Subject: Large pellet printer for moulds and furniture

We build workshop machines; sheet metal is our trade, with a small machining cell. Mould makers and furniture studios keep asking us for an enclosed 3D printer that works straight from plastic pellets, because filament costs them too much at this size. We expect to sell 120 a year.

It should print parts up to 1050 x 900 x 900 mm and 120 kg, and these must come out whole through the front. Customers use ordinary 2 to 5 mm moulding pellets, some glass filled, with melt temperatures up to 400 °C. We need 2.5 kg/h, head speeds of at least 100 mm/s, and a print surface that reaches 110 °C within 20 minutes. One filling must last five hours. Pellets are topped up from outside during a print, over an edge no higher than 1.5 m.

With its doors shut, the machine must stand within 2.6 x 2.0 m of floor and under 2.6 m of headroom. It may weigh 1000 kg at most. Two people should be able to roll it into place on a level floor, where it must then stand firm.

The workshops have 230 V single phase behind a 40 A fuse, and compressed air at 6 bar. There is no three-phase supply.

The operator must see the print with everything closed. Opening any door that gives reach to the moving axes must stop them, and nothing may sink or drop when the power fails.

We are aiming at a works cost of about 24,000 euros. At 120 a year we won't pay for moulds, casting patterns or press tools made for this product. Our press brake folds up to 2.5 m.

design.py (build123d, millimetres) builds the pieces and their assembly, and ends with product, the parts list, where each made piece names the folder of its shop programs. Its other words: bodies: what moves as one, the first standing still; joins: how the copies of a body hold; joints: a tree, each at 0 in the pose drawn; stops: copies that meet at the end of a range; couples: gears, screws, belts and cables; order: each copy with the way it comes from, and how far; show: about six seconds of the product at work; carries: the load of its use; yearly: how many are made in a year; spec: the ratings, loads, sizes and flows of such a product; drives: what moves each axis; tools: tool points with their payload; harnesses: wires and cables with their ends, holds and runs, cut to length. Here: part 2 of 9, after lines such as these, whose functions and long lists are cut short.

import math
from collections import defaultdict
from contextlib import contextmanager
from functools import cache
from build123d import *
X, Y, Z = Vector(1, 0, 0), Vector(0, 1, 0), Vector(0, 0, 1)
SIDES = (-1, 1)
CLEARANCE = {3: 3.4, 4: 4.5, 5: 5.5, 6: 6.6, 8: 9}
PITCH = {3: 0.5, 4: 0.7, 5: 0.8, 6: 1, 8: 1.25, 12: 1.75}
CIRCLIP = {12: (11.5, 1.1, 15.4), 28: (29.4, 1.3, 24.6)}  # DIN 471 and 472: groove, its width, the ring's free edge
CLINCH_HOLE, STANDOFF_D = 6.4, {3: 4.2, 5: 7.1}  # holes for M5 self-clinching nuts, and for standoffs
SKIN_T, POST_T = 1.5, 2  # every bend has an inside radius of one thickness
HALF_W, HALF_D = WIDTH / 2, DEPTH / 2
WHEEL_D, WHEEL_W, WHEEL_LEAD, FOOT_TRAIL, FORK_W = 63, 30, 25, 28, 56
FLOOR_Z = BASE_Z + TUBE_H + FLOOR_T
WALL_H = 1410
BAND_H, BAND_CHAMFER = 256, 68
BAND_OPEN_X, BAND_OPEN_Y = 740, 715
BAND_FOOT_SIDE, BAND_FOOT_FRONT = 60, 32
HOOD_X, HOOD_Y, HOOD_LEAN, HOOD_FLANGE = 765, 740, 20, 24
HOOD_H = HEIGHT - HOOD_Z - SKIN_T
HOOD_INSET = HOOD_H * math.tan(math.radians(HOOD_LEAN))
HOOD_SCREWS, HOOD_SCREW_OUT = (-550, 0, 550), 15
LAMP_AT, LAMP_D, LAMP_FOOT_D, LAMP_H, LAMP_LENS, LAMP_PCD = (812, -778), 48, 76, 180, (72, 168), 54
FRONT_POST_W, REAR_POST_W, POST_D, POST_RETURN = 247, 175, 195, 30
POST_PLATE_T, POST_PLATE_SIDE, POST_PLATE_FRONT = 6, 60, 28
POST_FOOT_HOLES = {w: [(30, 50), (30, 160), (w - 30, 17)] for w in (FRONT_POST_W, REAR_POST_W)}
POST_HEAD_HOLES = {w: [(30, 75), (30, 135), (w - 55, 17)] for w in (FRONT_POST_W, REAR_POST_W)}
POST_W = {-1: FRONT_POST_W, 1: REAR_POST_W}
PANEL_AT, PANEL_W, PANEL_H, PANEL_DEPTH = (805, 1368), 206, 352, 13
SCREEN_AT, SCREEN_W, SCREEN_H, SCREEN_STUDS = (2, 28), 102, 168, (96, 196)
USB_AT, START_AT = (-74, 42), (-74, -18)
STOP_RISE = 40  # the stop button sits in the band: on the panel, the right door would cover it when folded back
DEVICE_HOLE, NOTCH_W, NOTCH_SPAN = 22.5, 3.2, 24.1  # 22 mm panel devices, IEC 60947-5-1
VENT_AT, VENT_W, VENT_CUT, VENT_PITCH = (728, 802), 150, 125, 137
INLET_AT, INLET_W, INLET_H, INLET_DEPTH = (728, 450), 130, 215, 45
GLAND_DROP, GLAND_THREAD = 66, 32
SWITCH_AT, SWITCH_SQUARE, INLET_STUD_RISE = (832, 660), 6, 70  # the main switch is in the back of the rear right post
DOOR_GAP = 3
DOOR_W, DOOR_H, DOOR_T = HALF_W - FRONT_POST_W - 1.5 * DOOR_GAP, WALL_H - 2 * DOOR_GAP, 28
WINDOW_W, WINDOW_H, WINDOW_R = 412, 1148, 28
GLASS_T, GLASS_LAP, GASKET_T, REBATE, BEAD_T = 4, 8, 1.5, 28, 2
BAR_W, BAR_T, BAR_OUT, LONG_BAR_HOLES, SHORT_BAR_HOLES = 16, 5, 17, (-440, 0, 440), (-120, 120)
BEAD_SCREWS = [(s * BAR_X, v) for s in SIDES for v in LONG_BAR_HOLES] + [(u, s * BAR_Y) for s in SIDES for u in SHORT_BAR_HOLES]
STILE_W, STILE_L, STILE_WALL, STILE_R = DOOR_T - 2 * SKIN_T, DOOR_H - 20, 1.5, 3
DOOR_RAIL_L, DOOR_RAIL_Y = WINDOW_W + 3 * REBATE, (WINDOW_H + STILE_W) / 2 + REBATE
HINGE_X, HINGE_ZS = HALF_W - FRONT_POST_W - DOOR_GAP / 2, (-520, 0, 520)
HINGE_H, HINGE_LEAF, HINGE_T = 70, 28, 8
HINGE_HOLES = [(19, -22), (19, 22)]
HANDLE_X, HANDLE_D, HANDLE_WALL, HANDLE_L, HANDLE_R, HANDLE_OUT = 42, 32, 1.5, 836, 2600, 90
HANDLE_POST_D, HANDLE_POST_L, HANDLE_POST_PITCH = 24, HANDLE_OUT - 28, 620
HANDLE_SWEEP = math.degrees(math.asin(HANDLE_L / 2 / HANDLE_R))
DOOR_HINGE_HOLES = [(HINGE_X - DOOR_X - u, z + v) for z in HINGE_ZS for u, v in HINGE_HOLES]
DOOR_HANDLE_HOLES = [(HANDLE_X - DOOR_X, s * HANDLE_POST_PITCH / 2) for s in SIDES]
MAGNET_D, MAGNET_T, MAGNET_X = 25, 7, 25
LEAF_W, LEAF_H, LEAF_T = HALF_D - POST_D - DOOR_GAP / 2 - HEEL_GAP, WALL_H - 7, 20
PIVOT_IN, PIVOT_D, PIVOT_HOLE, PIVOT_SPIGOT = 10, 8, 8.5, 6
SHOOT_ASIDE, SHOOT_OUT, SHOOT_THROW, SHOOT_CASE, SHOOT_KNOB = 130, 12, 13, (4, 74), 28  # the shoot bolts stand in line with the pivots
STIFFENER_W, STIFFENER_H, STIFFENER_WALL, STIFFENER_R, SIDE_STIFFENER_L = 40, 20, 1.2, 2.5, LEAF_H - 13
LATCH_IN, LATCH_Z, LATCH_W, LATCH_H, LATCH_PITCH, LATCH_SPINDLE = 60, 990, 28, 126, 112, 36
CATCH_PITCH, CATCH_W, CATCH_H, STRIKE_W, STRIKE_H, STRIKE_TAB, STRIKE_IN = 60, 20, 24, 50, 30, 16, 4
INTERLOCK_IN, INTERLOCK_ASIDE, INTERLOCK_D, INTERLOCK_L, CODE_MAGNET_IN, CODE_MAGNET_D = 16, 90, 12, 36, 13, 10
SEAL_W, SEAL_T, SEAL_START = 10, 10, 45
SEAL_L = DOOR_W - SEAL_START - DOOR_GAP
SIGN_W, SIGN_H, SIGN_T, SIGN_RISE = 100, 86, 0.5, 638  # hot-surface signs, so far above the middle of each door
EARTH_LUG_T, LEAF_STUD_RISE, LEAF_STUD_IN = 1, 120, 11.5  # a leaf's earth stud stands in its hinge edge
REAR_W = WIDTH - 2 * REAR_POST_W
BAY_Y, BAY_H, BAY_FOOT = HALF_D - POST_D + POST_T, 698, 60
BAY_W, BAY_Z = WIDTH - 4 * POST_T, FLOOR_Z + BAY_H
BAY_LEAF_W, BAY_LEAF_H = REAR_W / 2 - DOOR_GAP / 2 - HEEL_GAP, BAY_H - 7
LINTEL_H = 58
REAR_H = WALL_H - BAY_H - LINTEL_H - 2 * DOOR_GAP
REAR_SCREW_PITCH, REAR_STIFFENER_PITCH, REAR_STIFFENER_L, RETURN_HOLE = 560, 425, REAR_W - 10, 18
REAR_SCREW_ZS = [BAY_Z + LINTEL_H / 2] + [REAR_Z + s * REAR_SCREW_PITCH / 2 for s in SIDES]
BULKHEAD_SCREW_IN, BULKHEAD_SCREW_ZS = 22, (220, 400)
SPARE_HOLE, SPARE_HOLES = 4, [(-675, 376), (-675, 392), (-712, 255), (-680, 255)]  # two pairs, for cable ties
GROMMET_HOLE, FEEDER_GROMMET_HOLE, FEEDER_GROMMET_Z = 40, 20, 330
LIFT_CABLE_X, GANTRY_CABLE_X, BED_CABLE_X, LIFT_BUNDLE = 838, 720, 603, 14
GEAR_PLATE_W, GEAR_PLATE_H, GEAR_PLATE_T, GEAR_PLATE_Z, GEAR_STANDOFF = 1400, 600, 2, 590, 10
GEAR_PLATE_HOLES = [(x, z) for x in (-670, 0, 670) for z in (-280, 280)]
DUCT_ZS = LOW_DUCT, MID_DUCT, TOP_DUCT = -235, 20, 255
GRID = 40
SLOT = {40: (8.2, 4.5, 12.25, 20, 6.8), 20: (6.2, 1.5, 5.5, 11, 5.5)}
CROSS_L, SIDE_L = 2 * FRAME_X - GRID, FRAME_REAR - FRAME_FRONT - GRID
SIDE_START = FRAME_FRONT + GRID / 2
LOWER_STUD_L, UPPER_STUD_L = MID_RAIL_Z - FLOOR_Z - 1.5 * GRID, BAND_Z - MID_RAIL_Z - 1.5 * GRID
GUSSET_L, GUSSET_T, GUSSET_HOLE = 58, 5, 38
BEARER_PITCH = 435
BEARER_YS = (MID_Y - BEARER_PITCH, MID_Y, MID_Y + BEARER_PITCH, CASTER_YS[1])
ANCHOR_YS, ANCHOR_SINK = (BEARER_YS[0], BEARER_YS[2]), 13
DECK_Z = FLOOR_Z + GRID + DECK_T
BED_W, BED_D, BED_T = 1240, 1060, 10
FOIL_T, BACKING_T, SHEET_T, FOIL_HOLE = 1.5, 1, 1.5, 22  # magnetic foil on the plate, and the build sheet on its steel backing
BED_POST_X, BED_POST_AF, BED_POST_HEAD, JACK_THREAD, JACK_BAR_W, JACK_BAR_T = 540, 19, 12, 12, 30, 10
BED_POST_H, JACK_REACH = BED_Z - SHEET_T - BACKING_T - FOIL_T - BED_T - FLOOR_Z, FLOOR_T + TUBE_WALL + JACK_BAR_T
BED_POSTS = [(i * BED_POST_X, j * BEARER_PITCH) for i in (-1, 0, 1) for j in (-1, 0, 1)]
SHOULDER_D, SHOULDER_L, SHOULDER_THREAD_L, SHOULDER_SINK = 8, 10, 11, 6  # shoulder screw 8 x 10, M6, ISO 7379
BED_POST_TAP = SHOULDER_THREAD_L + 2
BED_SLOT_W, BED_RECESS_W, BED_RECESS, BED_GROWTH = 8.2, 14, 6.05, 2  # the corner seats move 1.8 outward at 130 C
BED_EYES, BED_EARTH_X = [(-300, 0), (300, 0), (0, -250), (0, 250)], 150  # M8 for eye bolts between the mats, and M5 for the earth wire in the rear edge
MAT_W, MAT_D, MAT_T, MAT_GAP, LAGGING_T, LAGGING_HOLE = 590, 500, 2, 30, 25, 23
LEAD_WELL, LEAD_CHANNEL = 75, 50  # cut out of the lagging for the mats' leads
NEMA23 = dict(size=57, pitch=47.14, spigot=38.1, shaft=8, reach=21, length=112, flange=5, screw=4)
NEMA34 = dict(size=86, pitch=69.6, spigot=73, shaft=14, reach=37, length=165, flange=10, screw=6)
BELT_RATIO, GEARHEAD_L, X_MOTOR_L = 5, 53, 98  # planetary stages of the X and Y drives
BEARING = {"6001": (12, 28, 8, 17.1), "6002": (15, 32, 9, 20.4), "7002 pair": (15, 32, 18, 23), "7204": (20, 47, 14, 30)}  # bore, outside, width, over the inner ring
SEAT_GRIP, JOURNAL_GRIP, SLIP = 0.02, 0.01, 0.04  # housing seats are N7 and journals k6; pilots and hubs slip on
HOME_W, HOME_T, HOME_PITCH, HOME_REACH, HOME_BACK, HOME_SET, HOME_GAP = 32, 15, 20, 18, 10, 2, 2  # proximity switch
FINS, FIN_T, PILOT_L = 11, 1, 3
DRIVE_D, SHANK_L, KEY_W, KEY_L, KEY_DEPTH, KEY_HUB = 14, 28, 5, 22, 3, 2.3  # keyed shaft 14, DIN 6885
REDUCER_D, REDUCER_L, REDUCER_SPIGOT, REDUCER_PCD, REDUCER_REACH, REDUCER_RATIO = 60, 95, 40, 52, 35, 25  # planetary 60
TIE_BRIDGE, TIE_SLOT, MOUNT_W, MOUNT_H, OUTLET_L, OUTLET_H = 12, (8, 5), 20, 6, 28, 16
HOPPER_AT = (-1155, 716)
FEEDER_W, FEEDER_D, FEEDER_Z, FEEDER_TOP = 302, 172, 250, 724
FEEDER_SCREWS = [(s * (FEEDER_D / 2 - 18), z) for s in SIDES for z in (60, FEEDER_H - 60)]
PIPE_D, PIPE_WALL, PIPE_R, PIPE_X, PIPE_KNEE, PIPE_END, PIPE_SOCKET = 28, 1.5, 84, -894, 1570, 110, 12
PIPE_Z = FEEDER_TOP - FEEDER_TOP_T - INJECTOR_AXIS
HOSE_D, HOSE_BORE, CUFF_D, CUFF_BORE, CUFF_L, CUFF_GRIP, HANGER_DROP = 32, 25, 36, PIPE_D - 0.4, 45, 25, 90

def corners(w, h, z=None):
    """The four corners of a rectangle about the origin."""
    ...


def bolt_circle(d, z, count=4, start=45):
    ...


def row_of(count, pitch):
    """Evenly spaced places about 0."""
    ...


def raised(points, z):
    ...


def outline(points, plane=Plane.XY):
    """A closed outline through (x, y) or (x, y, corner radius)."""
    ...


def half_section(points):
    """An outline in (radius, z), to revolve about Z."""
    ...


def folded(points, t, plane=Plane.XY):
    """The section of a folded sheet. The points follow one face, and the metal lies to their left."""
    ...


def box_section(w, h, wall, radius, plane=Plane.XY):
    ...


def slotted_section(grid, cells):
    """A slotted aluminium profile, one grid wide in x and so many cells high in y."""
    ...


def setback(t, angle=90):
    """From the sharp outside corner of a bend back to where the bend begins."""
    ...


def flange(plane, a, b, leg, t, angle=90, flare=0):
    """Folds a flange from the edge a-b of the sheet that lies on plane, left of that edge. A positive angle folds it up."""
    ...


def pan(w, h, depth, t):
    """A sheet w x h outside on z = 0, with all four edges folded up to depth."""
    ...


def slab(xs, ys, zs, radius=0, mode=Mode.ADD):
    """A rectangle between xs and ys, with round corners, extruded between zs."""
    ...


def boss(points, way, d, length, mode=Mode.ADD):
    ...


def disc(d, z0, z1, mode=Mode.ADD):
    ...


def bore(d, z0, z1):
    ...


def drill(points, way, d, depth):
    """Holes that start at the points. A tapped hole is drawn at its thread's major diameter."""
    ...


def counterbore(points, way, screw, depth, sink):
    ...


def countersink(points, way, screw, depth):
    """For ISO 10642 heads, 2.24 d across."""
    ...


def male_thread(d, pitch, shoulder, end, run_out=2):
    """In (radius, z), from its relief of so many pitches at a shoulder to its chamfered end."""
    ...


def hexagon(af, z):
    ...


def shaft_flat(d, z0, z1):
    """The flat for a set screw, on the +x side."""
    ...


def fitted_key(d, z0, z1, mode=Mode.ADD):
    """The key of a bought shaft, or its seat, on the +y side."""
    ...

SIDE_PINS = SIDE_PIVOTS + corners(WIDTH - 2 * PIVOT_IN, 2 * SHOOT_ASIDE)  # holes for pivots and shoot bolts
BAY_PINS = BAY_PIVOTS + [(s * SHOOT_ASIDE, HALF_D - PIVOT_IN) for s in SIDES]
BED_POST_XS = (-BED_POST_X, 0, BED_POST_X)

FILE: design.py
def make_caster_body():
    with BuildPart() as p:
        extrude(outline([(-40, 18, 8), (48, 22, 6), (56, 50, 20), (42, 88, 8), (-34, 88, 8), (-50, 40, 20)], Plane.YZ), FORK_W / 2, both=True)
        fillet(p.faces().filter_by(Axis.X).edges(), 5)
        disc(FORK_W + 6, 80, 96)
        bore(40.1, 86, 96)
        slab((-17, 17), (-70, 9), (0, 66), mode=Mode.SUBTRACT)
        slab((-40, 40), (0, 60), (67, 79), mode=Mode.SUBTRACT)
        drill([(0, FOOT_TRAIL, 0)], Z, 12, 84)
        boss([(-20, -WHEEL_LEAD, WHEEL_D / 2)], X, 10, 40)
        for s in SIDES:
            boss([(s * (FORK_W / 2 - 1), -WHEEL_LEAD, WHEEL_D / 2)], X * s, 14, 3)
    return p.part


def make_caster_wheel():
    with BuildPart() as p:
        revolve(half_section([(5.05, -WHEEL_W / 2), (WHEEL_D / 2, -WHEEL_W / 2, 4), (WHEEL_D / 2, WHEEL_W / 2, 4), (5.05, WHEEL_W / 2)]), Axis.Z)
    return p.part


def make_caster_foot():
    with BuildPart() as p:
        revolve(half_section([(0, 8), (21, 8, 2), (21, 20, 3), (6, 20), (6, 84), (0, 84)]), Axis.Z)
    return p.part


def make_caster_thumb_wheel():
    with BuildPart() as p:
        with BuildSketch(Plane.XY.offset(68)):
            Circle(27)
            Circle(6, mode=Mode.SUBTRACT)
            with PolarLocations(28, 10):
                Circle(4, mode=Mode.SUBTRACT)
        extrude(amount=10)
    return p.part


# ---------------------------------------------------------------- posts, band and hood

def corner_post(sx, sy):
    """The folded post of that corner, standing on z = 0 with its outer corner at the origin, and the holes that its pair shares."""
    w = POST_W[sy]
    line = [(-sx * u, -sy * v) for u, v in [(w, POST_RETURN), (w, 0), (0, 0), (0, POST_D), (POST_RETURN, POST_D)]]
    extrude(folded(line[::-sx * sy], POST_T), WALL_H, Z)
    if sy < 0:
        drill([(sx * (HINGE_X + u - HALF_W), 0, WALL_H / 2 + z + v) for z in HINGE_ZS for u, v in HINGE_HOLES], Y, CLEARANCE[6], POST_T)
        return
    drill([(-sx * w, -RETURN_HOLE, z - FLOOR_Z) for z in REAR_SCREW_ZS], X * sx, CLINCH_HOLE, POST_T)
    drill([(-sx * BULKHEAD_SCREW_IN, -POST_D, z) for z in BULKHEAD_SCREW_ZS], Y, CLEARANCE[5], POST_T)
    side_window(VENT_AT, VENT_CUT, VENT_CUT)
    drill([(0, VENT_AT[0] - HALF_D + u, VENT_AT[1] - FLOOR_Z + v) for u, v in corners(VENT_PITCH, VENT_PITCH)], X * -sx, CLEARANCE[4], POST_T)


def side_window(centre, w, h, radius=2):
    """A window through the side of a rear post, about the product's (y, z)."""
    plane = Plane((0, centre[0] - HALF_D, centre[1] - FLOOR_Z), Y, X)
    extrude(outline([(-w / 2, -h / 2, radius), (w / 2, -h / 2, radius), (w / 2, h / 2, radius), (-w / 2, h / 2, radius)], plane), POST_T, both=True, mode=Mode.SUBTRACT)


def make_front_left_post():
    with BuildPart() as p:
        corner_post(-1, -1)
    return p.part


def make_front_right_post():
    with BuildPart() as p:
        corner_post(1, -1)
        with BuildSketch(Plane.XZ):
            with Locations((PANEL_AT[0] - HALF_W, PANEL_AT[1] - FLOOR_Z)):
                RectangleRounded(PANEL_W, PANEL_H, 2)
        extrude(amount=-POST_T, mode=Mode.SUBTRACT)
    return p.part


def make_rear_left_post():
    with BuildPart() as p:
        corner_post(-1, 1)
        side_window((HOPPER_AT[1], PIPE_Z + 24), PIPE_D + 6, 90, 12)  # for the feed pipe
        drill([(0, HOPPER_AT[1] - HALF_D + y, FEEDER_Z - FLOOR_Z + z) for y, z in FEEDER_SCREWS], X, CLEARANCE[5], POST_T)
        drill([(0, HOPPER_AT[1] - HALF_D, FEEDER_GROMMET_Z - FLOOR_Z)], X, FEEDER_GROMMET_HOLE, POST_T)  # for the valve's cable
    return p.part


def make_rear_right_post():
    with BuildPart() as p:
        corner_post(1, 1)
        side_window(INLET_AT, INLET_W, INLET_H)
        with BuildSketch(Plane.XZ):  # for the main switch, with the notch that keeps it from turning
            with Locations((SWITCH_AT[0] - HALF_W, SWITCH_AT[1] - FLOOR_Z)):
                Circle(DEVICE_HOLE / 2)
                Rectangle(NOTCH_W, NOTCH_SPAN - DEVICE_HOLE / 2, align=(Align.CENTER, Align.MIN))
        extrude(amount=POST_T, mode=Mode.SUBTRACT)
    return p.part


def post_plate(w):
    """Closes a post at either end: clearance holes for the base, tapped holes for the band"""
    t = POST_T
    with BuildPart() as p:
        extrude(outline([(t, t, 3), (w - t, t, 3), (w - t, POST_PLATE_FRONT, 3), (POST_PLATE_SIDE, POST_PLATE_FRONT, 6), (POST_PLATE_SIDE, POST_D - t, 3), (t, POST_D - t, 3)]), POST_PLATE_T, Z)
        drill(raised(POST_FOOT_HOLES[w], 0), Z, CLEARANCE[6], POST_PLATE_T)
        drill(raised(POST_HEAD_HOLES[w], 0), Z, 6, POST_PLATE_T)
    return p.part


def make_front_post_plate():
    return post_plate(FRONT_POST_W)


def make_rear_post_plate():
    return post_plate(REAR_POST_W)


def make_control_tray():
    """The sunk control panel. Its face is on z = 0, and its four bevels rise to the back of the post."""
    t, slope = SKIN_T, math.radians(45)
    a, b = (size / 2 - PANEL_DEPTH - t * math.tan(slope / 2) for size in (PANEL_W, PANEL_H))
    leg = PANEL_DEPTH / math.sin(slope) - t * math.tan(slope / 2)
    rim = [(-a, -b), (a, -b), (a, b), (-a, b)]
    with BuildPart() as p:
        with BuildSketch():
            Rectangle(2 * a, 2 * b)
            with Locations(SCREEN_AT):
                Rectangle(SCREEN_W + 0.6, SCREEN_H + 0.6, mode=Mode.SUBTRACT)
                with GridLocations(*SCREEN_STUDS, 2, 2):
                    Circle(2, mode=Mode.SUBTRACT)
            with Locations(USB_AT, START_AT):
                Circle(DEVICE_HOLE / 2, mode=Mode.SUBTRACT)
        extrude(amount=-t)
        for start, end in zip(rim, rim[1:] + rim[:1]):
            flange(Plane.XY.offset(-t), start, end, leg, t, 45, flare=leg * math.cos(slope) + 0.8)
    return p.part


def make_inlet_tray():
    with BuildPart() as p:
        pan(INLET_W + 2 * SKIN_T, INLET_H + 2 * SKIN_T, INLET_DEPTH, SKIN_T)
        drill([(0, -GLAND_DROP, 0)], Z, GLAND_THREAD + 0.5, SKIN_T)
        drill([(0, INLET_STUD_RISE, 0)], Z, 6, SKIN_T)  # for the earth stud
    return p.part


def make_band_face():
    """Front or rear of the band: the face lies on z = 0 with y upward, and both flanges fold inward."""
    t, back, relief = POST_T, setback(POST_T), POST_T
    foot = HALF_W - BAND_FOOT_SIDE
    half = [(foot - relief, back), (foot - relief, back + 1), (foot, back + 1), (foot, 0), (HALF_W, 0), (HALF_W, BAND_H - BAND_CHAMFER, 2 * t), (HALF_W - BAND_CHAMFER, BAND_H, 2 * t),
            (BAND_OPEN_X, BAND_H), (BAND_OPEN_X, BAND_H - back - 1), (BAND_OPEN_X - relief, BAND_H - back - 1), (BAND_OPEN_X - relief, BAND_H - back)]
    with BuildPart() as p:
        extrude(outline(half + [(-q[0], *q[1:]) for q in half[::-1]]), t, Z)
        flange(Plane.XY, (relief - foot, back), (foot - relief, back), BAND_FOOT_FRONT - back, t)
        flange(Plane.XY, (BAND_OPEN_X - relief, BAND_H - back), (relief - BAND_OPEN_X, BAND_H - back), HALF_D - BAND_OPEN_Y - back, t)
        drill([(s * (HALF_W - holes[2][0]), 0, holes[2][1]) for s in SIDES for holes in POST_HEAD_HOLES.values()], Y, CLEARANCE[6], t)
        drill([(x, BAND_H, HALF_D - HOOD_Y - HOOD_SCREW_OUT) for x in HOOD_SCREWS], -Y, CLINCH_HOLE, t)
        drill([(s * INTERLOCK_ASIDE, 0, INTERLOCK_IN) for s in SIDES], Y, INTERLOCK_D + 0.3, t)  # for the M12 interlock switches
    return p.part


def make_band_front():
    """A band face with the stop button's hole, above the doors"""
    with BuildPart() as p:
        add(make_band_face())
        drill([(0, STOP_RISE, 0)], Z, DEVICE_HOLE, POST_T)
    return p.part


def band_side():
    """A side of the band, along y with its outer face on x = 0."""
    line = [(-BAND_FOOT_SIDE, 0), (0, 0), (0, BAND_H - BAND_CHAMFER), (-BAND_CHAMFER, BAND_H), (BAND_OPEN_X - HALF_W, BAND_H)]
    extrude(folded(line, POST_T, Plane.XZ), HALF_D - POST_T, both=True)
    drill([(-u, s * (HALF_D - v), 0) for s in SIDES for u, v in POST_HEAD_HOLES[FRONT_POST_W][:2]], Z, CLEARANCE[6], POST_T)
    drill([(x - HALF_W, y, 0) for x, y in SIDE_PINS if x > 0], Z, PIVOT_HOLE, POST_T)
    drill([(-INTERLOCK_IN, s * INTERLOCK_ASIDE, 0) for s in SIDES], Z, INTERLOCK_D + 0.3, POST_T)  # for the M12 interlock switches
    drill([(HOOD_X + HOOD_SCREW_OUT - HALF_W, y, BAND_H) for y in HOOD_SCREWS], -Z, CLINCH_HOLE, POST_T)


def make_band_left_side():
    with BuildPart() as p:
        band_side()
    return p.part


def make_band_right_side():
    lamp = Vector(LAMP_AT[0] - HALF_W, LAMP_AT[1], BAND_H)
    with BuildPart() as p:
        band_side()
        drill([lamp], -Z, 14, POST_T)
        drill([lamp + q for q in bolt_circle(LAMP_PCD, 0, 3, 90)], -Z, CLEARANCE[4], POST_T)
    return p.part


def hood_wall(half):
    """A leaning wall of the hood, along x. The foot of its inner face is on the x axis, and it leans toward +y."""
    t, lean, fold = SKIN_T, math.radians(HOOD_LEAN), 90 - HOOD_LEAN
    wall = Plane((0, 0, 0), X, (0, -math.cos(lean), math.sin(lean)))
    low, high = setback(t, fold), (HOOD_H - t) / math.cos(lean) - setback(t, fold) / 2
    bottom, top = (half - v * math.sin(lean) for v in (low, high))
    with BuildPart() as p:
        extrude(outline([(-bottom, low), (bottom, low), (top, high), (-top, high)], wall), t, wall.z_dir)
        flange(wall, (-bottom, low), (bottom, low), HOOD_FLANGE, t, fold)
        flange(wall, (top - 2, high), (2 - top, high), HOOD_FLANGE, t, -fold, flare=-HOOD_FLANGE)
        drill([(x, -HOOD_SCREW_OUT, 0) for x in HOOD_SCREWS], Z, CLEARANCE[5] + 1, t)
    return p.part


def make_hood_face():
    return hood_wall(HOOD_X)


def make_hood_side():
    return hood_wall(HOOD_Y)


def make_hood_roof():
    with BuildPart() as p:
        with BuildSketch():
            RectangleRounded(2 * round(HOOD_X - HOOD_INSET), 2 * round(HOOD_Y - HOOD_INSET), 2)
        extrude(amount=SKIN_T)
    return p.part


def make_hose_hanger():
    with BuildPart() as p:
        extrude(folded([(40, 0), (0, 0), (0, -HANGER_DROP - 35)], SKIN_T, Plane.XZ), 50, both=True)
        drill([(0, 0, -HANGER_DROP)], X, GROMMET_HOLE, SKIN_T)
    return p.part


# ---------------------------------------------------------------- front doors: outer face on z = 0, hinges toward +x

def door_holes(z, depth):
    drill(raised(DOOR_HINGE_HOLES, z), Z, CLEARANCE[6], depth)
    drill(raised(DOOR_HANDLE_HOLES, z), Z, CLEARANCE[8], depth)


def code_magnet_holes(w, h):
    """In both ends of a door: the upper takes the interlock's magnet, and the lower drains it"""
    for s in SIDES:
        drill([(INTERLOCK_ASIDE - (w + DOOR_GAP) / 2, s * h / 2, CODE_MAGNET_IN)], Y * -s, CODE_MAGNET_D + 0.1, SKIN_T)


def make_door_skin():
    with BuildPart() as p:
        pan(DOOR_W, DOOR_H, DOOR_T, SKIN_T)
        with BuildSketch():
            RectangleRounded(WINDOW_W, WINDOW_H, WINDOW_R)
        extrude(amount=SKIN_T, mode=Mode.SUBTRACT)
        door_holes(0, SKIN_T)
        code_magnet_holes(DOOR_W, DOOR_H)
    return p.part


def make_door_liner():
    """The inner skin. The sides of its opening are folded toward the outer skin, as the rebate for the glass."""
    t, back = SKIN_T, setback(SKIN_T)
    a, b = WINDOW_W / 2 + REBATE + back, WINDOW_H / 2 + REBATE
    inside = Plane.XY.offset(DOOR_T - t)
    with BuildPart() as p:
        with BuildSketch(inside):
            Rectangle(DOOR_W - 2 * t, DOOR_H - 2 * t)
            Rectangle(2 * a, 2 * b, mode=Mode.SUBTRACT)
        extrude(amount=t)
        for s in SIDES:
            flange(inside, (s * a, s * (b - t)), (s * a, s * (t - b)), STILE_W - t, t, -90)
        door_holes(DOOR_T - t, t)
    return p.part


def make_door_stile():
    """Stiffens the door and takes the screws of hinges or handle"""
    with BuildPart() as p:
        extrude(box_section(STILE_W, STILE_W, STILE_WALL, STILE_R, Plane.XZ), STILE_L / 2, both=True)
        drill([(0, v, -STILE_W / 2) for _, v in DOOR_HINGE_HOLES], Z, CLEARANCE[6], STILE_W)
        drill([(0, v, -STILE_W / 2) for _, v in DOOR_HANDLE_HOLES], Z, CLEARANCE[8], STILE_W)
    return p.part


def make_door_rail():
    """Closes the rebate above and below the glass."""
    with BuildPart() as p:
        extrude(box_section(STILE_W, STILE_W, STILE_WALL, STILE_R, Plane.YZ), DOOR_RAIL_L / 2, both=True)
    return p.part


def make_door_glass():
    with BuildPart() as p:
        with BuildSketch():
            RectangleRounded(WINDOW_W + 2 * GLASS_LAP, WINDOW_H + 2 * GLASS_LAP, WINDOW_R)
        extrude(amount=GLASS_T)
    return p.part


def make_glazing_tape():
    """Drawn at its free thickness: the glazing frame squeezes it by a third"""
    with BuildPart() as p:
        with BuildSketch():
            RectangleRounded(WINDOW_W + 2 * GLASS_LAP, WINDOW_H + 2 * GLASS_LAP, WINDOW_R + GLASS_LAP)
            RectangleRounded(WINDOW_W, WINDOW_H, WINDOW_R, mode=Mode.SUBTRACT)
        extrude(amount=GASKET_T)
    return p.part


def make_glazing_frame():
    with BuildPart() as p:
        with BuildSketch():
            RectangleRounded(WINDOW_W + 2 * REBATE - 3, WINDOW_H + 2 * REBATE - 3, 3)
            RectangleRounded(WINDOW_W, WINDOW_H, WINDOW_R, mode=Mode.SUBTRACT)
            with Locations(BEAD_SCREWS):
                Circle(CLEARANCE[4] / 2, mode=Mode.SUBTRACT)
        extrude(amount=BEAD_T)
    return p.part


def glazing_bar(length, holes):
    """Flat bar along y, beside the glass: it locates the pane and takes the glazing frame's screws"""
    with BuildPart() as p:
        with BuildSketch():
            Rectangle(BAR_W, length)
        extrude(amount=BAR_T)
        drill([(0, v, 0) for v in holes], Z, 4, BAR_T)
    return p.part


def make_long_glazing_bar():
    return glazing_bar(WINDOW_H, LONG_BAR_HOLES)


def make_short_glazing_bar():
    return glazing_bar(WINDOW_W, SHORT_BAR_HOLES)


def handle_bow(wall=None):
    """The bowed tube, or its outside, with its posts' feet on z = 0 and its crown toward +z."""
    axis = Axis((0, 0, HANDLE_OUT - HANDLE_R), X)
    with BuildPart() as p:
        with BuildSketch(Plane.XZ, mode=Mode.PRIVATE) as s:
            with Locations((0, HANDLE_OUT)):
                Circle(HANDLE_D / 2)
                if wall:
                    Circle(HANDLE_D / 2 - wall, mode=Mode.SUBTRACT)
        revolve(s.sketch.rotate(axis, -HANDLE_SWEEP), axis, 2 * HANDLE_SWEEP)
    return p.part


def make_handle_bow():
    return handle_bow(HANDLE_WALL)


def handle_post_blank():
    with BuildPart() as p:
        revolve(half_section([(0, 0), (15, 0), (15, 4), (HANDLE_POST_D / 2, 7), (HANDLE_POST_D / 2, HANDLE_POST_L), (0, HANDLE_POST_L)]), Axis.Z)
        bore(8, 0, 18)
    return p.part


def make_handle_post():
    with BuildPart() as p:
        add(handle_post_blank())
        with Locations((0, -HANDLE_POST_PITCH / 2)):
            add(handle_bow(), mode=Mode.SUBTRACT)
    return p.part


def make_handle_cap():
    with BuildPart() as p:
        plug = HANDLE_D / 2 - HANDLE_WALL - 0.1
        revolve(half_section([(0, -3), (plug, -3), (plug, 0), (HANDLE_D / 2, 0), (HANDLE_D / 2, 2, 1), (0, 2)]), Axis.Z)
    return p.part


def hinge_leaf(side, knuckles):
    """A leaf on that side of the pin, which lies along y at the height of its face. It is tapped from behind."""
    slab((side * 1, side * HINGE_LEAF), (-HINGE_H / 2, HINGE_H / 2), (0, HINGE_T), 2)
    drill([(0, -HINGE_H / 2, HINGE_T)], Y, 14.6, HINGE_H)
    for y0, y1 in knuckles:
        boss([(0, y0, HINGE_T)], Y, 14, y1 - y0)
        slab((side * 2, side * 9), (y0, y1), (1, HINGE_T))
    drill([(side * u, v, 0) for u, v in HINGE_HOLES], Z, 6, 7.5)


def make_hinge_post_leaf():
    with BuildPart() as p:
        hinge_leaf(1, [(-HINGE_H / 2, -15), (15, HINGE_H / 2)])
        boss([(0, -15, HINGE_T)], Y, 6, 30)
    return p.part


def make_hinge_door_leaf():
    with BuildPart() as p:
        hinge_leaf(-1, [(-14.95, 14.95)])
        drill([(0, -15, HINGE_T)], Y, 6.1, 30)
    return p.part


def make_door_magnet():
    with BuildPart() as p:
        disc(MAGNET_D, 0, MAGNET_T)
        bore(11.2, MAGNET_T - 1, MAGNET_T)
        countersink([(0, 0, MAGNET_T - 1)], -Z, 5, MAGNET_T)
    return p.part


def make_door_seal():
    """Drawn at its free thickness: the shut door squeezes it by 30%"""
    with BuildPart() as p:
        slab((-SEAL_L / 2, SEAL_L / 2), (-SEAL_W / 2, SEAL_W / 2), (0, SEAL_T))
    return p.part


def make_interlock_switch():
    with BuildPart() as p:
        disc(INTERLOCK_D + 3, -1, 0)
        disc(INTERLOCK_D, 0, INTERLOCK_L)
    return p.part


def make_interlock_nut():
    return ring_nut(INTERLOCK_D, 17, 4)


def make_hot_surface_sign():
    with BuildPart() as p:
        extrude(outline([(-SIGN_W / 2, -SIGN_H / 2, 5), (SIGN_W / 2, -SIGN_H / 2, 5), (0, SIGN_H / 2, 5)]), SIGN_T, Z)
    return p.part


def make_code_magnet():
    """Snaps into the door's edge, which is z = 0, under the interlock switch"""
    r = CODE_MAGNET_D / 2
    with BuildPart() as p:
        revolve(half_section([(0, -8), (r - 0.5, -8), (r + 0.4, -SKIN_T - 1), (r + 0.4, -SKIN_T), (r, -SKIN_T), (r, 0), (r + 1.5, 0), (r + 1.5, 0.8), (0, 0.8)]), Axis.Z)
    return p.part


# ---------------------------------------------------------------- side and rear walls: outer face on z = 0, pivots toward +x

SIDE_LATCH_RISE = LATCH_Z - FLOOR_Z - DOOR_GAP - LEAF_H / 2


def earth_stud_seat(w, h, s):
    """In the hinge edge, toward either end: a leaf is hung either way up."""
    return w / 2, s * (h / 2 - LEAF_STUD_RISE), LEAF_STUD_IN


def shoot_bolt_seat(w, h, s):
    return SHOOT_ASIDE - (w + DOOR_GAP) / 2, s * h / 2, PIVOT_IN


def service_leaf(w, h, latch=None, interlocked=True):
    with BuildPart() as p:
        pan(w, h, LEAF_T, SKIN_T)
        drill([earth_stud_seat(w, h, s) for s in SIDES], -X, 6, SKIN_T)
        for s in SIDES:
            drill([(w / 2 - PIVOT_IN, s * h / 2, PIVOT_IN)], Y * -s, PIVOT_SPIGOT + 0.1, SKIN_T)
        if interlocked:
            code_magnet_holes(w, h)
        if latch is None:
            for s in SIDES:
                drill([shoot_bolt_seat(w, h, s)], Y * -s, PIVOT_HOLE, SKIN_T)
        else:
            with BuildSketch():
                with Locations((LATCH_IN - w / 2, latch)):
                    RectangleRounded(LATCH_W - 5.5, LATCH_PITCH - 13.5, 3)
                    with GridLocations(0, LATCH_PITCH, 1, 2):
                        Circle(CLEARANCE[4] / 2)
            extrude(amount=SKIN_T, mode=Mode.SUBTRACT)
    return p.part


def make_left_side_door():
    return service_leaf(LEAF_W, LEAF_H, -SIDE_LATCH_RISE)


def make_right_side_door():
    return service_leaf(LEAF_W, LEAF_H, SIDE_LATCH_RISE)


def make_side_leaf():
    return service_leaf(LEAF_W, LEAF_H)


def make_bay_door():
    return service_leaf(BAY_LEAF_W, BAY_LEAF_H, 0, interlocked=False)


def make_bay_leaf():
    return service_leaf(BAY_LEAF_W, BAY_LEAF_H, interlocked=False)


def stiffener(length):
    with BuildPart() as p:
        extrude(box_section(STIFFENER_W, STIFFENER_H, STIFFENER_WALL, STIFFENER_R, Plane.XZ), length / 2, both=True)
    return p.part


def make_side_stiffener():
    return stiffener(SIDE_STIFFENER_L)


def make_rear_stiffener():
    return stiffener(REAR_STIFFENER_L)


def make_pivot_pin():
    with BuildPart() as p:
        revolve(half_section([(0, -3), (PIVOT_SPIGOT / 2, -3), (PIVOT_SPIGOT / 2, 0), (7, 0), (7, DOOR_GAP), (PIVOT_D / 2, DOOR_GAP), (PIVOT_D / 2, 11), (PIVOT_D / 2 - 1, 12), (0, 12)]), Axis.Z)
    return p.part


def make_latch_housing():
    with BuildPart() as p:
        slab((-LATCH_W / 2, LATCH_W / 2), (-LATCH_H / 2, LATCH_H / 2), (0, 6), 6)
        slab((-11, 11), (7 - LATCH_PITCH / 2, LATCH_PITCH / 2 - 7), (-16, 0), 3)
        drill([(0, LATCH_SPINDLE, -16)], Z, 12.1, 22)
        drill([(0, s * LATCH_PITCH / 2, 0) for s in SIDES], Z, 4, 5.2)
    return p.part


def make_latch_handle():
    with BuildPart() as p:
        slab((-9, 9), (-88, 12), (6, 10), 5)
        disc(12, -LEAF_T, 6)
        slab((-4, 4), (-4, 4), (-LEAF_T - 2.8, -LEAF_T))
        bore(5, -LEAF_T - 3, -10)
        boss([(0, -76, 10)], Z, 12, 1.5)
        slab((-0.75, 0.75), (-80, -72), (8, 11.5), mode=Mode.SUBTRACT)  # the lock's keyway
    return p.part


def make_latch_cam():
    with BuildPart() as p:
        slab((-10, LATCH_IN + 16), (-10, 10), (0, 3), 6)
        slab((-4.05, 4.05), (-4.05, 4.05), (0, 3), mode=Mode.SUBTRACT)
    return p.part


def make_shoot_bolt_case():
    """Lies inside a leaf, on its skin. The leaf's edge is z = 0"""
    near, far = SHOOT_CASE
    with BuildPart() as p:
        slab((SKIN_T - PIVOT_IN, 7), (-10, 10), (-far, -near), 1)
        bore(PIVOT_D + 0.1, -far, -near)
        slab((0, 7), (-2.05, 2.05), (-SHOOT_KNOB - SHOOT_THROW - 2, 2 - SHOOT_KNOB), mode=Mode.SUBTRACT)
    return p.part


def make_shoot_bolt():
    with BuildPart() as p:
        disc(PIVOT_D, SHOOT_THROW - SHOOT_CASE[1], SHOOT_OUT)
        chamfer(p.edges().sort_by(Axis.Z)[-1], 1.5)
        boss([(0, 0, -SHOOT_KNOB)], X, 4, 12)
        boss([(12, 0, -SHOOT_KNOB)], X, 10, 8)
    return p.part


def make_door_catch():
    """Its magnet draws the strike plates of both leaves"""
    with BuildPart() as p:
        slab((-40, 40), (-CATCH_W / 2, CATCH_W / 2), (0, 6), 2)
        slab((-22, 22), (-CATCH_W / 2, CATCH_W / 2), (0, CATCH_H))
        drill([(s * CATCH_PITCH / 2, 0, 0) for s in SIDES], Z, CLEARANCE[6], 6)
    return p.part


def make_strike_plate():
    """Its tab is spot welded to the leaf's lower edge, on y = 0"""
    with BuildPart() as p:
        extrude(folded([(STRIKE_H, 0), (0, 0), (0, -STRIKE_TAB)], SKIN_T, Plane.YZ), STRIKE_W / 2, both=True)
    return p.part


def make_rear_panel():
    with BuildPart() as p:
        pan(REAR_W, REAR_H, POST_RETURN, SKIN_T)
        drill([(-REAR_W / 2, s * REAR_SCREW_PITCH / 2, RETURN_HOLE) for s in SIDES], X, CLEARANCE[5], REAR_W)
    return p.part


def make_bay_lintel():
    with BuildPart() as p:
        pan(REAR_W, LINTEL_H, POST_RETURN, SKIN_T)
        drill([(-REAR_W / 2, 0, RETURN_HOLE)], X, CLEARANCE[5], REAR_W)
        drill([(x, -LINTEL_H / 2, PIVOT_IN) for x, _ in BAY_PINS], Y, PIVOT_HOLE, SKIN_T)
    return p.part


GROMMETS = {"left lift": Vector(-LIFT_CABLE_X, BAY_Y, DECK_Z + LIFT_BUNDLE / 2), "right lift": Vector(LIFT_CABLE_X, BAY_Y, DECK_Z + LIFT_BUNDLE / 2),
            "gantry": Vector(GANTRY_CABLE_X, BAY_Y, GEAR_PLATE_Z + LOW_DUCT), "guards": Vector(-LIFT_CABLE_X, BAY_Y, GEAR_PLATE_Z + MID_DUCT),
            "bed": Vector(BED_CABLE_X, BAY_Y, FLOOR_Z + 30)}

def make_bulkhead():
    """The wall of the electrical bay. Its face toward the chamber is on y = 0."""
    with BuildPart() as p:
        extrude(folded([(0, BAY_H), (0, 0), (BAY_FOOT, 0)], SKIN_T, Plane.YZ), BAY_W / 2, both=True)
        for s in SIDES:  # room for the posts' foot plates
            slab((s * (HALF_W - POST_PLATE_SIDE - 2), s * BAY_W / 2), (0, BAY_FOOT), (0, POST_PLATE_T + 2), mode=Mode.SUBTRACT)
        drill([(x, BEARER_YS[3] - BAY_Y, 0) for x in BED_POST_XS], Z, CLEARANCE[8], SKIN_T)
        drill([(s * (HALF_W - BULKHEAD_SCREW_IN), 0, z) for s in SIDES for z in BULKHEAD_SCREW_ZS], Y, CLINCH_HOLE, SKIN_T)
        drill([q - (0, BAY_Y, FLOOR_Z) for q in GROMMETS.values()], Y, GROMMET_HOLE, SKIN_T)
        drill([(x, 0, z) for x, z in SPARE_HOLES], Y, SPARE_HOLE, SKIN_T)
        drill([(x, 0, GEAR_PLATE_Z - FLOOR_Z + z) for x, z in GEAR_PLATE_HOLES], Y, STANDOFF_D[5], SKIN_T)
    return p.part


def make_bay_roof():
    with BuildPart() as p:
        extrude(folded([(HALF_D - BAY_Y - POST_RETURN - 1, 0), (SKIN_T, 0), (SKIN_T, -20)], SKIN_T, Plane.YZ), BAY_W / 2, both=True)
        with BuildSketch():
            with Locations((PIPE_X - 20, HOPPER_AT[1] - BAY_Y)):
                SlotCenterToCenter(40, PIPE_D + 1)
        extrude(amount=-SKIN_T, mode=Mode.SUBTRACT)
    return p.part


def make_grommet(hole, t):
    r = hole / 2
    with BuildPart() as p:
        revolve(half_section([(r - 4, -t - 2.5), (r + 1, -t - 2.5), (r + 1, -t), (r, -t), (r, 0), (r + 5, 0), (r + 5, 4, 2), (r - 4, 4, 2)]), Axis.Z)
    return p.part


# ---------------------------------------------------------------- fittings of the body: the panel's face is z = 0

def make_touch_screen():
    with BuildPart() as p:
        slab((-SCREEN_W / 2, SCREEN_W / 2), (-SCREEN_H / 2, SCREEN_H / 2), (-SKIN_T, 0.5))
        slab((-56, 56), (-105, 105), (-SKIN_T - 3, -SKIN_T), 4)
        slab((-54, 54), (-88, 88), (-16, -SKIN_T), 3)
        drill(corners(*SCREEN_STUDS, 0), -Z, CLEARANCE[4], 6)
    return p.part


def make_usb_socket():
    with BuildPart() as p:
        slab((-13, 13), (-15, 15), (0, 3), 3)
        disc(22, -30, 0)
        slab((-6.3, 6.3), (-2.6, 2.6), (-7, 3), mode=Mode.SUBTRACT)  # USB-A
    return p.part


def make_start_button():
    with BuildPart() as p:
        revolve(half_section([(0, -35), (11, -35), (11, 0), (13, 0), (12, 2.5), (9, 2.5), (9, 1.5), (8.5, 1.5), (8.5, 3.5, 1), (0, 3.5)]), Axis.Z)
    return p.part


def make_stop_switch():
    with BuildPart() as p:
        revolve(half_section([(0, -45), (11, -45), (11, 0), (14.5, 0), (14.5, 10), (7.05, 10), (7.05, -5), (0, -5)]), Axis.Z)
    return p.part


def make_stop_mushroom():
    with BuildPart() as p:
        revolve(half_section([(0, 0), (7, 0), (7, 14), (20, 14, 1), (20, 25, 4), (10, 28, 20), (0, 28)]), Axis.Z)
    return p.part


def ring_nut(thread, af, t):
    with BuildPart() as p:
        extrude(hexagon(af, 0), t)
        bore(thread, 0, t)
    return p.part


def make_panel_nut():
    return ring_nut(22, 26, 4)


def make_gland_nut():
    return ring_nut(GLAND_THREAD, 41, 6)


def make_mains_gland():
    with BuildPart() as p:
        revolve(half_section([(0, -12), (GLAND_THREAD / 2, -12), (GLAND_THREAD / 2, 0), (19, 0), (19, 52, 6), (13, 58), (12, 80), (0, 80)]), Axis.Z)
        extrude(hexagon(42, 0), 8)
        extrude(hexagon(42, 18), 24)
        bore(18, -12, 80)
    return p.part


def make_main_switch():
    half = SWITCH_SQUARE / 2
    with BuildPart() as p:
        slab((-28, 28), (-32, 32), (-62, -POST_T), 4)
        disc(22, -POST_T, 6)
        slab((-1.5, 1.5), (0, 12.7), (-POST_T, -0.2))  # the lug for the notch
        slab((-half, half), (-half, half), (6, 14))
    return p.part


def make_main_switch_knob():
    half = SWITCH_SQUARE / 2 - SLIP
    with BuildPart() as p:
        disc(36, 6, 10)
        slab((-6, 6), (-21, 21), (10, 19), 3)
        slab((-half, half), (-half, half), (6, 14), mode=Mode.SUBTRACT)
    return p.part


def louvred_filter(depth):
    with BuildPart() as p:
        slab((-VENT_W / 2, VENT_W / 2), (-VENT_W / 2, VENT_W / 2), (0, 10), 5)
        chamfer(p.faces().sort_by(Axis.Z)[-1].edges(), 2)
        slab((-62, 62), (-62, 62), (-depth, 0), 3)
        for k in range(12):
            y = 10.5 * k - 63
            extrude(outline([(y, 10), (y + 4, 2), (y + 11, 2), (y + 7, 10)], Plane.YZ), 60, both=True, mode=Mode.SUBTRACT)
        bore(116, -depth, 2)
        drill(corners(VENT_PITCH, VENT_PITCH, 0), Z, 4, 7)
        if depth > 20:
            fan_wheel(118, 46, 2 - depth, -8)
    return p.part


def fan_wheel(d, hub, z0, z1):
    """Hub and blades of a bought fan, drawn in one with its frame"""
    disc(hub, z0, z1)
    with Locations((0, 0, (z0 + z1) / 2)):
        with PolarLocations((d + hub) / 4 - 0.5, 7):
            Box((d - hub) / 2 + 1, 1, 0.8 * (z1 - z0), rotation=(30, 0, 0))


def make_filter_fan():
    return louvred_filter(45)


def make_outlet_filter():
    return louvred_filter(8)


def make_lamp_base():
    with BuildPart() as p:
        revolve(half_section([(0, 8), (4, 8), (4, 0), (LAMP_FOOT_D / 2, 0), (LAMP_FOOT_D / 2, 8, 2), (LAMP_D / 2, 10, 2), (LAMP_D / 2, LAMP_LENS[0]), (0, LAMP_LENS[0])]), Axis.Z)
        drill(bolt_circle(LAMP_PCD, 0, 3, 90), Z, 4, 7)
    return p.part


def make_lamp_lens():
    with BuildPart() as p:
        disc(LAMP_D, *LAMP_LENS)
        bore(LAMP_D - 5, *LAMP_LENS)
    return p.part


def make_lamp_cap():
    with BuildPart() as p:
        revolve(half_section([(0, LAMP_LENS[1]), (LAMP_D / 2, LAMP_LENS[1]), (LAMP_D / 2, LAMP_H, 4), (0, LAMP_H)]), Axis.Z)
    return p.part


# ---------------------------------------------------------------- inner frame: profiles run along z from 0

def cut_profile(length, grid=GRID, cells=1):
    with BuildPart() as p:
        extrude(slotted_section(grid, cells), length, Z)
    return p.part


def make_frame_post():
    return cut_profile(WALL_H)


def make_cross_rail():
    return cut_profile(CROSS_L)


def make_top_side_rail():
    return cut_profile(SIDE_L)


def make_floor_rail():
    with BuildPart() as p:
        extrude(slotted_section(GRID, 1), SIDE_L, Z)
        counterbore([(0, GRID / 2, y - SIDE_START) for y in ANCHOR_YS], -Y, 8, GRID, ANCHOR_SINK)
    return p.part


def make_rear_stud():
    return cut_profile(LOWER_STUD_L)


def make_middle_side_rail():
    return cut_profile(SIDE_L, 20, 2)


def make_lower_side_stud():
    return cut_profile(LOWER_STUD_L, 20, 2)


def make_upper_side_stud():
    return cut_profile(UPPER_STUD_L, 20, 2)


def corner_gusset(width):
    """A die-cast corner bracket, with legs along x and z and a hollow web at each side."""
    with BuildPart() as p:
        with BuildSketch(Plane.XZ):
            with BuildLine():
                Polyline((GUSSET_T, GUSSET_L), (0, GUSSET_L), (0, 0), (GUSSET_L, 0), (GUSSET_L, GUSSET_T))
                RadiusArc((GUSSET_L, GUSSET_T), (GUSSET_T, GUSSET_L), 70)
            make_face()
        extrude(amount=width / 2, both=True)
        slab((GUSSET_T, GUSSET_L), (3 - width / 2, width / 2 - 3), (GUSSET_T, GUSSET_L), mode=Mode.SUBTRACT)
        hole = CLEARANCE[8 if width > 20 else 5]
        drill([(GUSSET_HOLE, 0, 0)], Z, hole, GUSSET_T)
        drill([(0, 0, GUSSET_HOLE)], X, hole, GUSSET_T)
    return p.part


def make_gusset():
    return corner_gusset(38)


def make_narrow_gusset():
    return corner_gusset(18)


def make_slot_nut(grid, thread, count=1, pitch=0):
    """Lies along x under the lips of a slot whose face is z = 0. With several holes it is a bar."""
    _, lip, floor, wide, _ = SLOT[grid]
    half = [(0.42 * wide, -lip), (0.42 * wide, -lip - 0.075 * grid), (0.25 * wide, 0.4 - floor)]
    with BuildPart() as p:
        extrude(outline(half + [(-u, v) for u, v in half[::-1]], Plane.YZ), 0.45 * wide + (count - 1) * pitch / 2, both=True)
        drill([(x, 0, 0) for x in row_of(count, pitch)], -Z, thread, floor)
    return p.part


# ---------------------------------------------------------------- bed

def make_bed_post():
    """A jack screw, with the floor at z = 0. Its top is set to a gauge on the head, and locked, before the plate goes on"""
    under = BED_POST_H - BED_POST_HEAD
    with BuildPart() as p:
        extrude(hexagon(BED_POST_AF, under), BED_POST_HEAD)
        revolve(half_section([(0, under), *male_thread(JACK_THREAD, PITCH[JACK_THREAD], under, -JACK_REACH), (0, -JACK_REACH)]), Axis.Z)
        bore(6, BED_POST_H - SHOULDER_SINK - BED_POST_TAP, BED_POST_H)
        bore(SHOULDER_D, BED_POST_H - SHOULDER_SINK, BED_POST_H)
    return p.part


def make_jack_nut():
    return ring_nut(JACK_THREAD, 18, 6)


def make_shoulder_screw():
    """It bottoms on its shoulder, z = 0, and leaves the plate free to slide under its head"""
    with BuildPart() as p:
        disc(6, -SHOULDER_THREAD_L, 0)
        disc(SHOULDER_D - SLIP, 0, SHOULDER_L)
        disc(13, SHOULDER_L, SHOULDER_L + 5.5)
        extrude(hexagon(4, SHOULDER_L + 5.5), -3.3, mode=Mode.SUBTRACT)
    return p.part


def make_bed_lagging():
    with BuildPart() as p:
        with BuildSketch():
            Rectangle(BED_W - 20, BED_D - 20)
            with Locations(BED_POSTS):
                Circle(LAGGING_HOLE / 2, mode=Mode.SUBTRACT)
            well, rear = LEAD_WELL, BED_D / 2
            add(outline([(well, rear), (well - LEAD_CHANNEL, rear), (well - LEAD_CHANNEL, well), (-well, well, 10), (-well, -well, 10), (well, -well, 10)]), mode=Mode.SUBTRACT)
        extrude(amount=LAGGING_T)
    return p.part


def make_heater_mat():
    with BuildPart() as p:
        slab((MAT_GAP / 2, MAT_GAP / 2 + MAT_W), (MAT_GAP / 2, MAT_GAP / 2 + MAT_D), (0, MAT_T), 10)
        drill([(BED_POST_X, BEARER_PITCH, 0)], Z, MAT_GAP, MAT_T)
    return p.part


def bed_layer(t):
    with BuildSketch(mode=Mode.PRIVATE) as s:
        RectangleRounded(BED_W, BED_D, 4)
    extrude(s.sketch, t, Z)


def make_bed_plate():
    """Pinned on its middle post. Its other seats are slots that point at the middle, so that it grows freely."""
    with BuildPart() as p:
        bed_layer(BED_T)
        for w, depth in ((BED_SLOT_W, BED_T), (BED_RECESS_W, BED_RECESS)):
            with BuildSketch(Plane.XY.offset(BED_T)):
                Circle(w / 2)
                with Locations([Pos(x, y) * Rot(0, 0, math.degrees(math.atan2(y, x))) for x, y in BED_POSTS if x or y]):
                    SlotCenterToCenter(2 * BED_GROWTH, w)
            extrude(amount=-depth, mode=Mode.SUBTRACT)
        drill(raised(BED_EYES, 0), Z, 8, BED_T)
        drill([(BED_EARTH_X, BED_D / 2, BED_T / 2)], -Y, 5, 10)
    return p.part


def make_magnetic_foil():
    """Draws the build sheet down all over, and lets it slide as it warms"""
    with BuildPart() as p:
        bed_layer(FOIL_T)
        drill(raised(BED_POSTS + BED_EYES, 0), Z, FOIL_HOLE, FOIL_T)
    return p.part


def make_sheet_backing():
    with BuildPart() as p:
        bed_layer(BACKING_T)
    return p.part


def make_build_sheet():
    with BuildPart() as p:
        bed_layer(SHEET_T)
    return p.part


# ---------------------------------------------------------------- catalogue parts of the drives

def motor_case(size, pitch, spigot, shaft, length, flange, screw, outlet=X, **_):
    """Its mounting face is z = 0, and its shaft points to +z. Outlet: the side that has its sockets."""
    with BuildPart() as p:
        with BuildSketch():
            RectangleRounded(size, size, 4)
        extrude(amount=-length)
        with BuildSketch(Plane.XY.offset(-flange)):
            with Locations(corners(size, size)):
                RectangleRounded(size - pitch + 2 * screw + 2, size - pitch + 2 * screw + 2, screw)
        extrude(amount=-length, mode=Mode.SUBTRACT)
        disc(spigot, 0, 1.6)
        bore(shaft + 0.1, -length, 1.6)
        drill(corners(pitch, pitch, 0), -Z, max(CLEARANCE[screw], 5), flange)
        if size == NEMA34["size"]:  # the hood over the leads of encoder and brake
            extrude(outline([(-size / 2, -flange), (-size / 2 - 26, -flange, 3), (-size / 2 - 4, 8 - length, 3), (-size / 2, 8 - length)], Plane.YZ), 25, both=True)
        else:
            with BuildSketch(Plane(outlet * (size / 2) - Z * (length / 2), Z, outlet)):
                RectangleRounded(OUTLET_L, 20, 3)
            extrude(amount=OUTLET_H)
    return p.part


def keyed_shaft(shaft, reach, length, **_):
    with BuildPart() as p:
        disc(shaft, 1 - length, reach)
        fitted_key(shaft, reach - KEY_L - 3, reach - 3)
    return p.part


def make_x_motor_case():
    """A stepper motor with its planetary gearhead, whose face is z = 0"""
    half = NEMA23["size"] / 2
    with BuildPart() as p:
        with Locations((0, 0, -GEARHEAD_L)):
            add(motor_case(**NEMA23 | {"length": X_MOTOR_L}))
        slab((-half, half), (-half, half), (-GEARHEAD_L, 10 - GEARHEAD_L), 4)
        disc(REDUCER_D, 10 - GEARHEAD_L, 0)
        disc(REDUCER_SPIGOT, 0, PILOT_L)
        bore(DRIVE_D + 0.1, -GEARHEAD_L, PILOT_L)
        drill(bolt_circle(REDUCER_PCD, 0), -Z, 5, 12)
    return p.part


def make_x_motor_shaft():
    return keyed_shaft(DRIVE_D, REDUCER_REACH, GEARHEAD_L)


def make_y_motor_case():
    return motor_case(**NEMA23, outlet=Y)


def make_y_motor_shaft():
    shaft, reach, length = (NEMA23[size] for size in ("shaft", "reach", "length"))
    with BuildPart() as p:
        disc(shaft, -length - reach, reach)
        shaft_flat(shaft, 4, reach)
        shaft_flat(shaft, -length - reach, -length - 4)
    return p.part


def make_z_motor_case():
    return motor_case(**NEMA34)


def make_z_motor_shaft():
    return keyed_shaft(**NEMA34)


def make_bearing_ring(number, outer):
    d, outside, width, middle = BEARING[number]
    with BuildPart() as p:
        disc(outside if outer else middle, 0, width)
        bore(middle + 0.1 if outer else d, 0, width)
    return p.part


def bearing_seat(number):
    """Bore and depth of the seat of a bearing's outer ring."""
    return BEARING[number][1] - SEAT_GRIP, BEARING[number][2]


def make_circlip(size):
    """As it lies in its groove, from z = 0, with the gap between its lugs toward +x."""
    groove, width, edge = CIRCLIP[size]
    lug = edge / 2 + math.copysign(0.4, edge - groove)
    with BuildPart() as p:
        with BuildSketch():
            Circle(max(groove, edge) / 2)
            Circle(min(groove, edge) / 2, mode=Mode.SUBTRACT)
            with Locations([(math.sqrt(lug ** 2 - 9), s * 3) for s in SIDES]):
                Circle(1.8)
                Circle(0.85, mode=Mode.SUBTRACT)
            Rectangle(size, 3, align=(Align.MIN, Align.CENTER), mode=Mode.SUBTRACT)
        extrude(amount=width - 0.1)
    return p.part


def make_home_sensor():
    """Lies on z = 0 and senses toward +y. Its slotted holes set the gap"""
    with BuildPart() as p:
        slab((-HOME_W / 2, HOME_W / 2), (-HOME_BACK, HOME_REACH), (0, HOME_T), 2)
        with BuildSketch():
            with GridLocations(HOME_PITCH, 0, 2, 1):
                SlotCenterToCenter(2 * HOME_SET, CLEARANCE[4], rotation=90)
        extrude(amount=HOME_T, mode=Mode.SUBTRACT)
    return p.part


def grease_nipple(point, way):
    """As it comes fitted to a rail block or ball nut."""
    with BuildPart(mode=Mode.PRIVATE) as nipple:
        revolve(half_section([(0, -1), (1.5, -1), (1.5, 3.5), (2.2, 4.5), (1.4, 6.5), (0, 6.5)]), Axis.Z)
        extrude(hexagon(6, -1), 3.5)
    add(Plane(Vector(point), z_dir=way) * nipple.part)
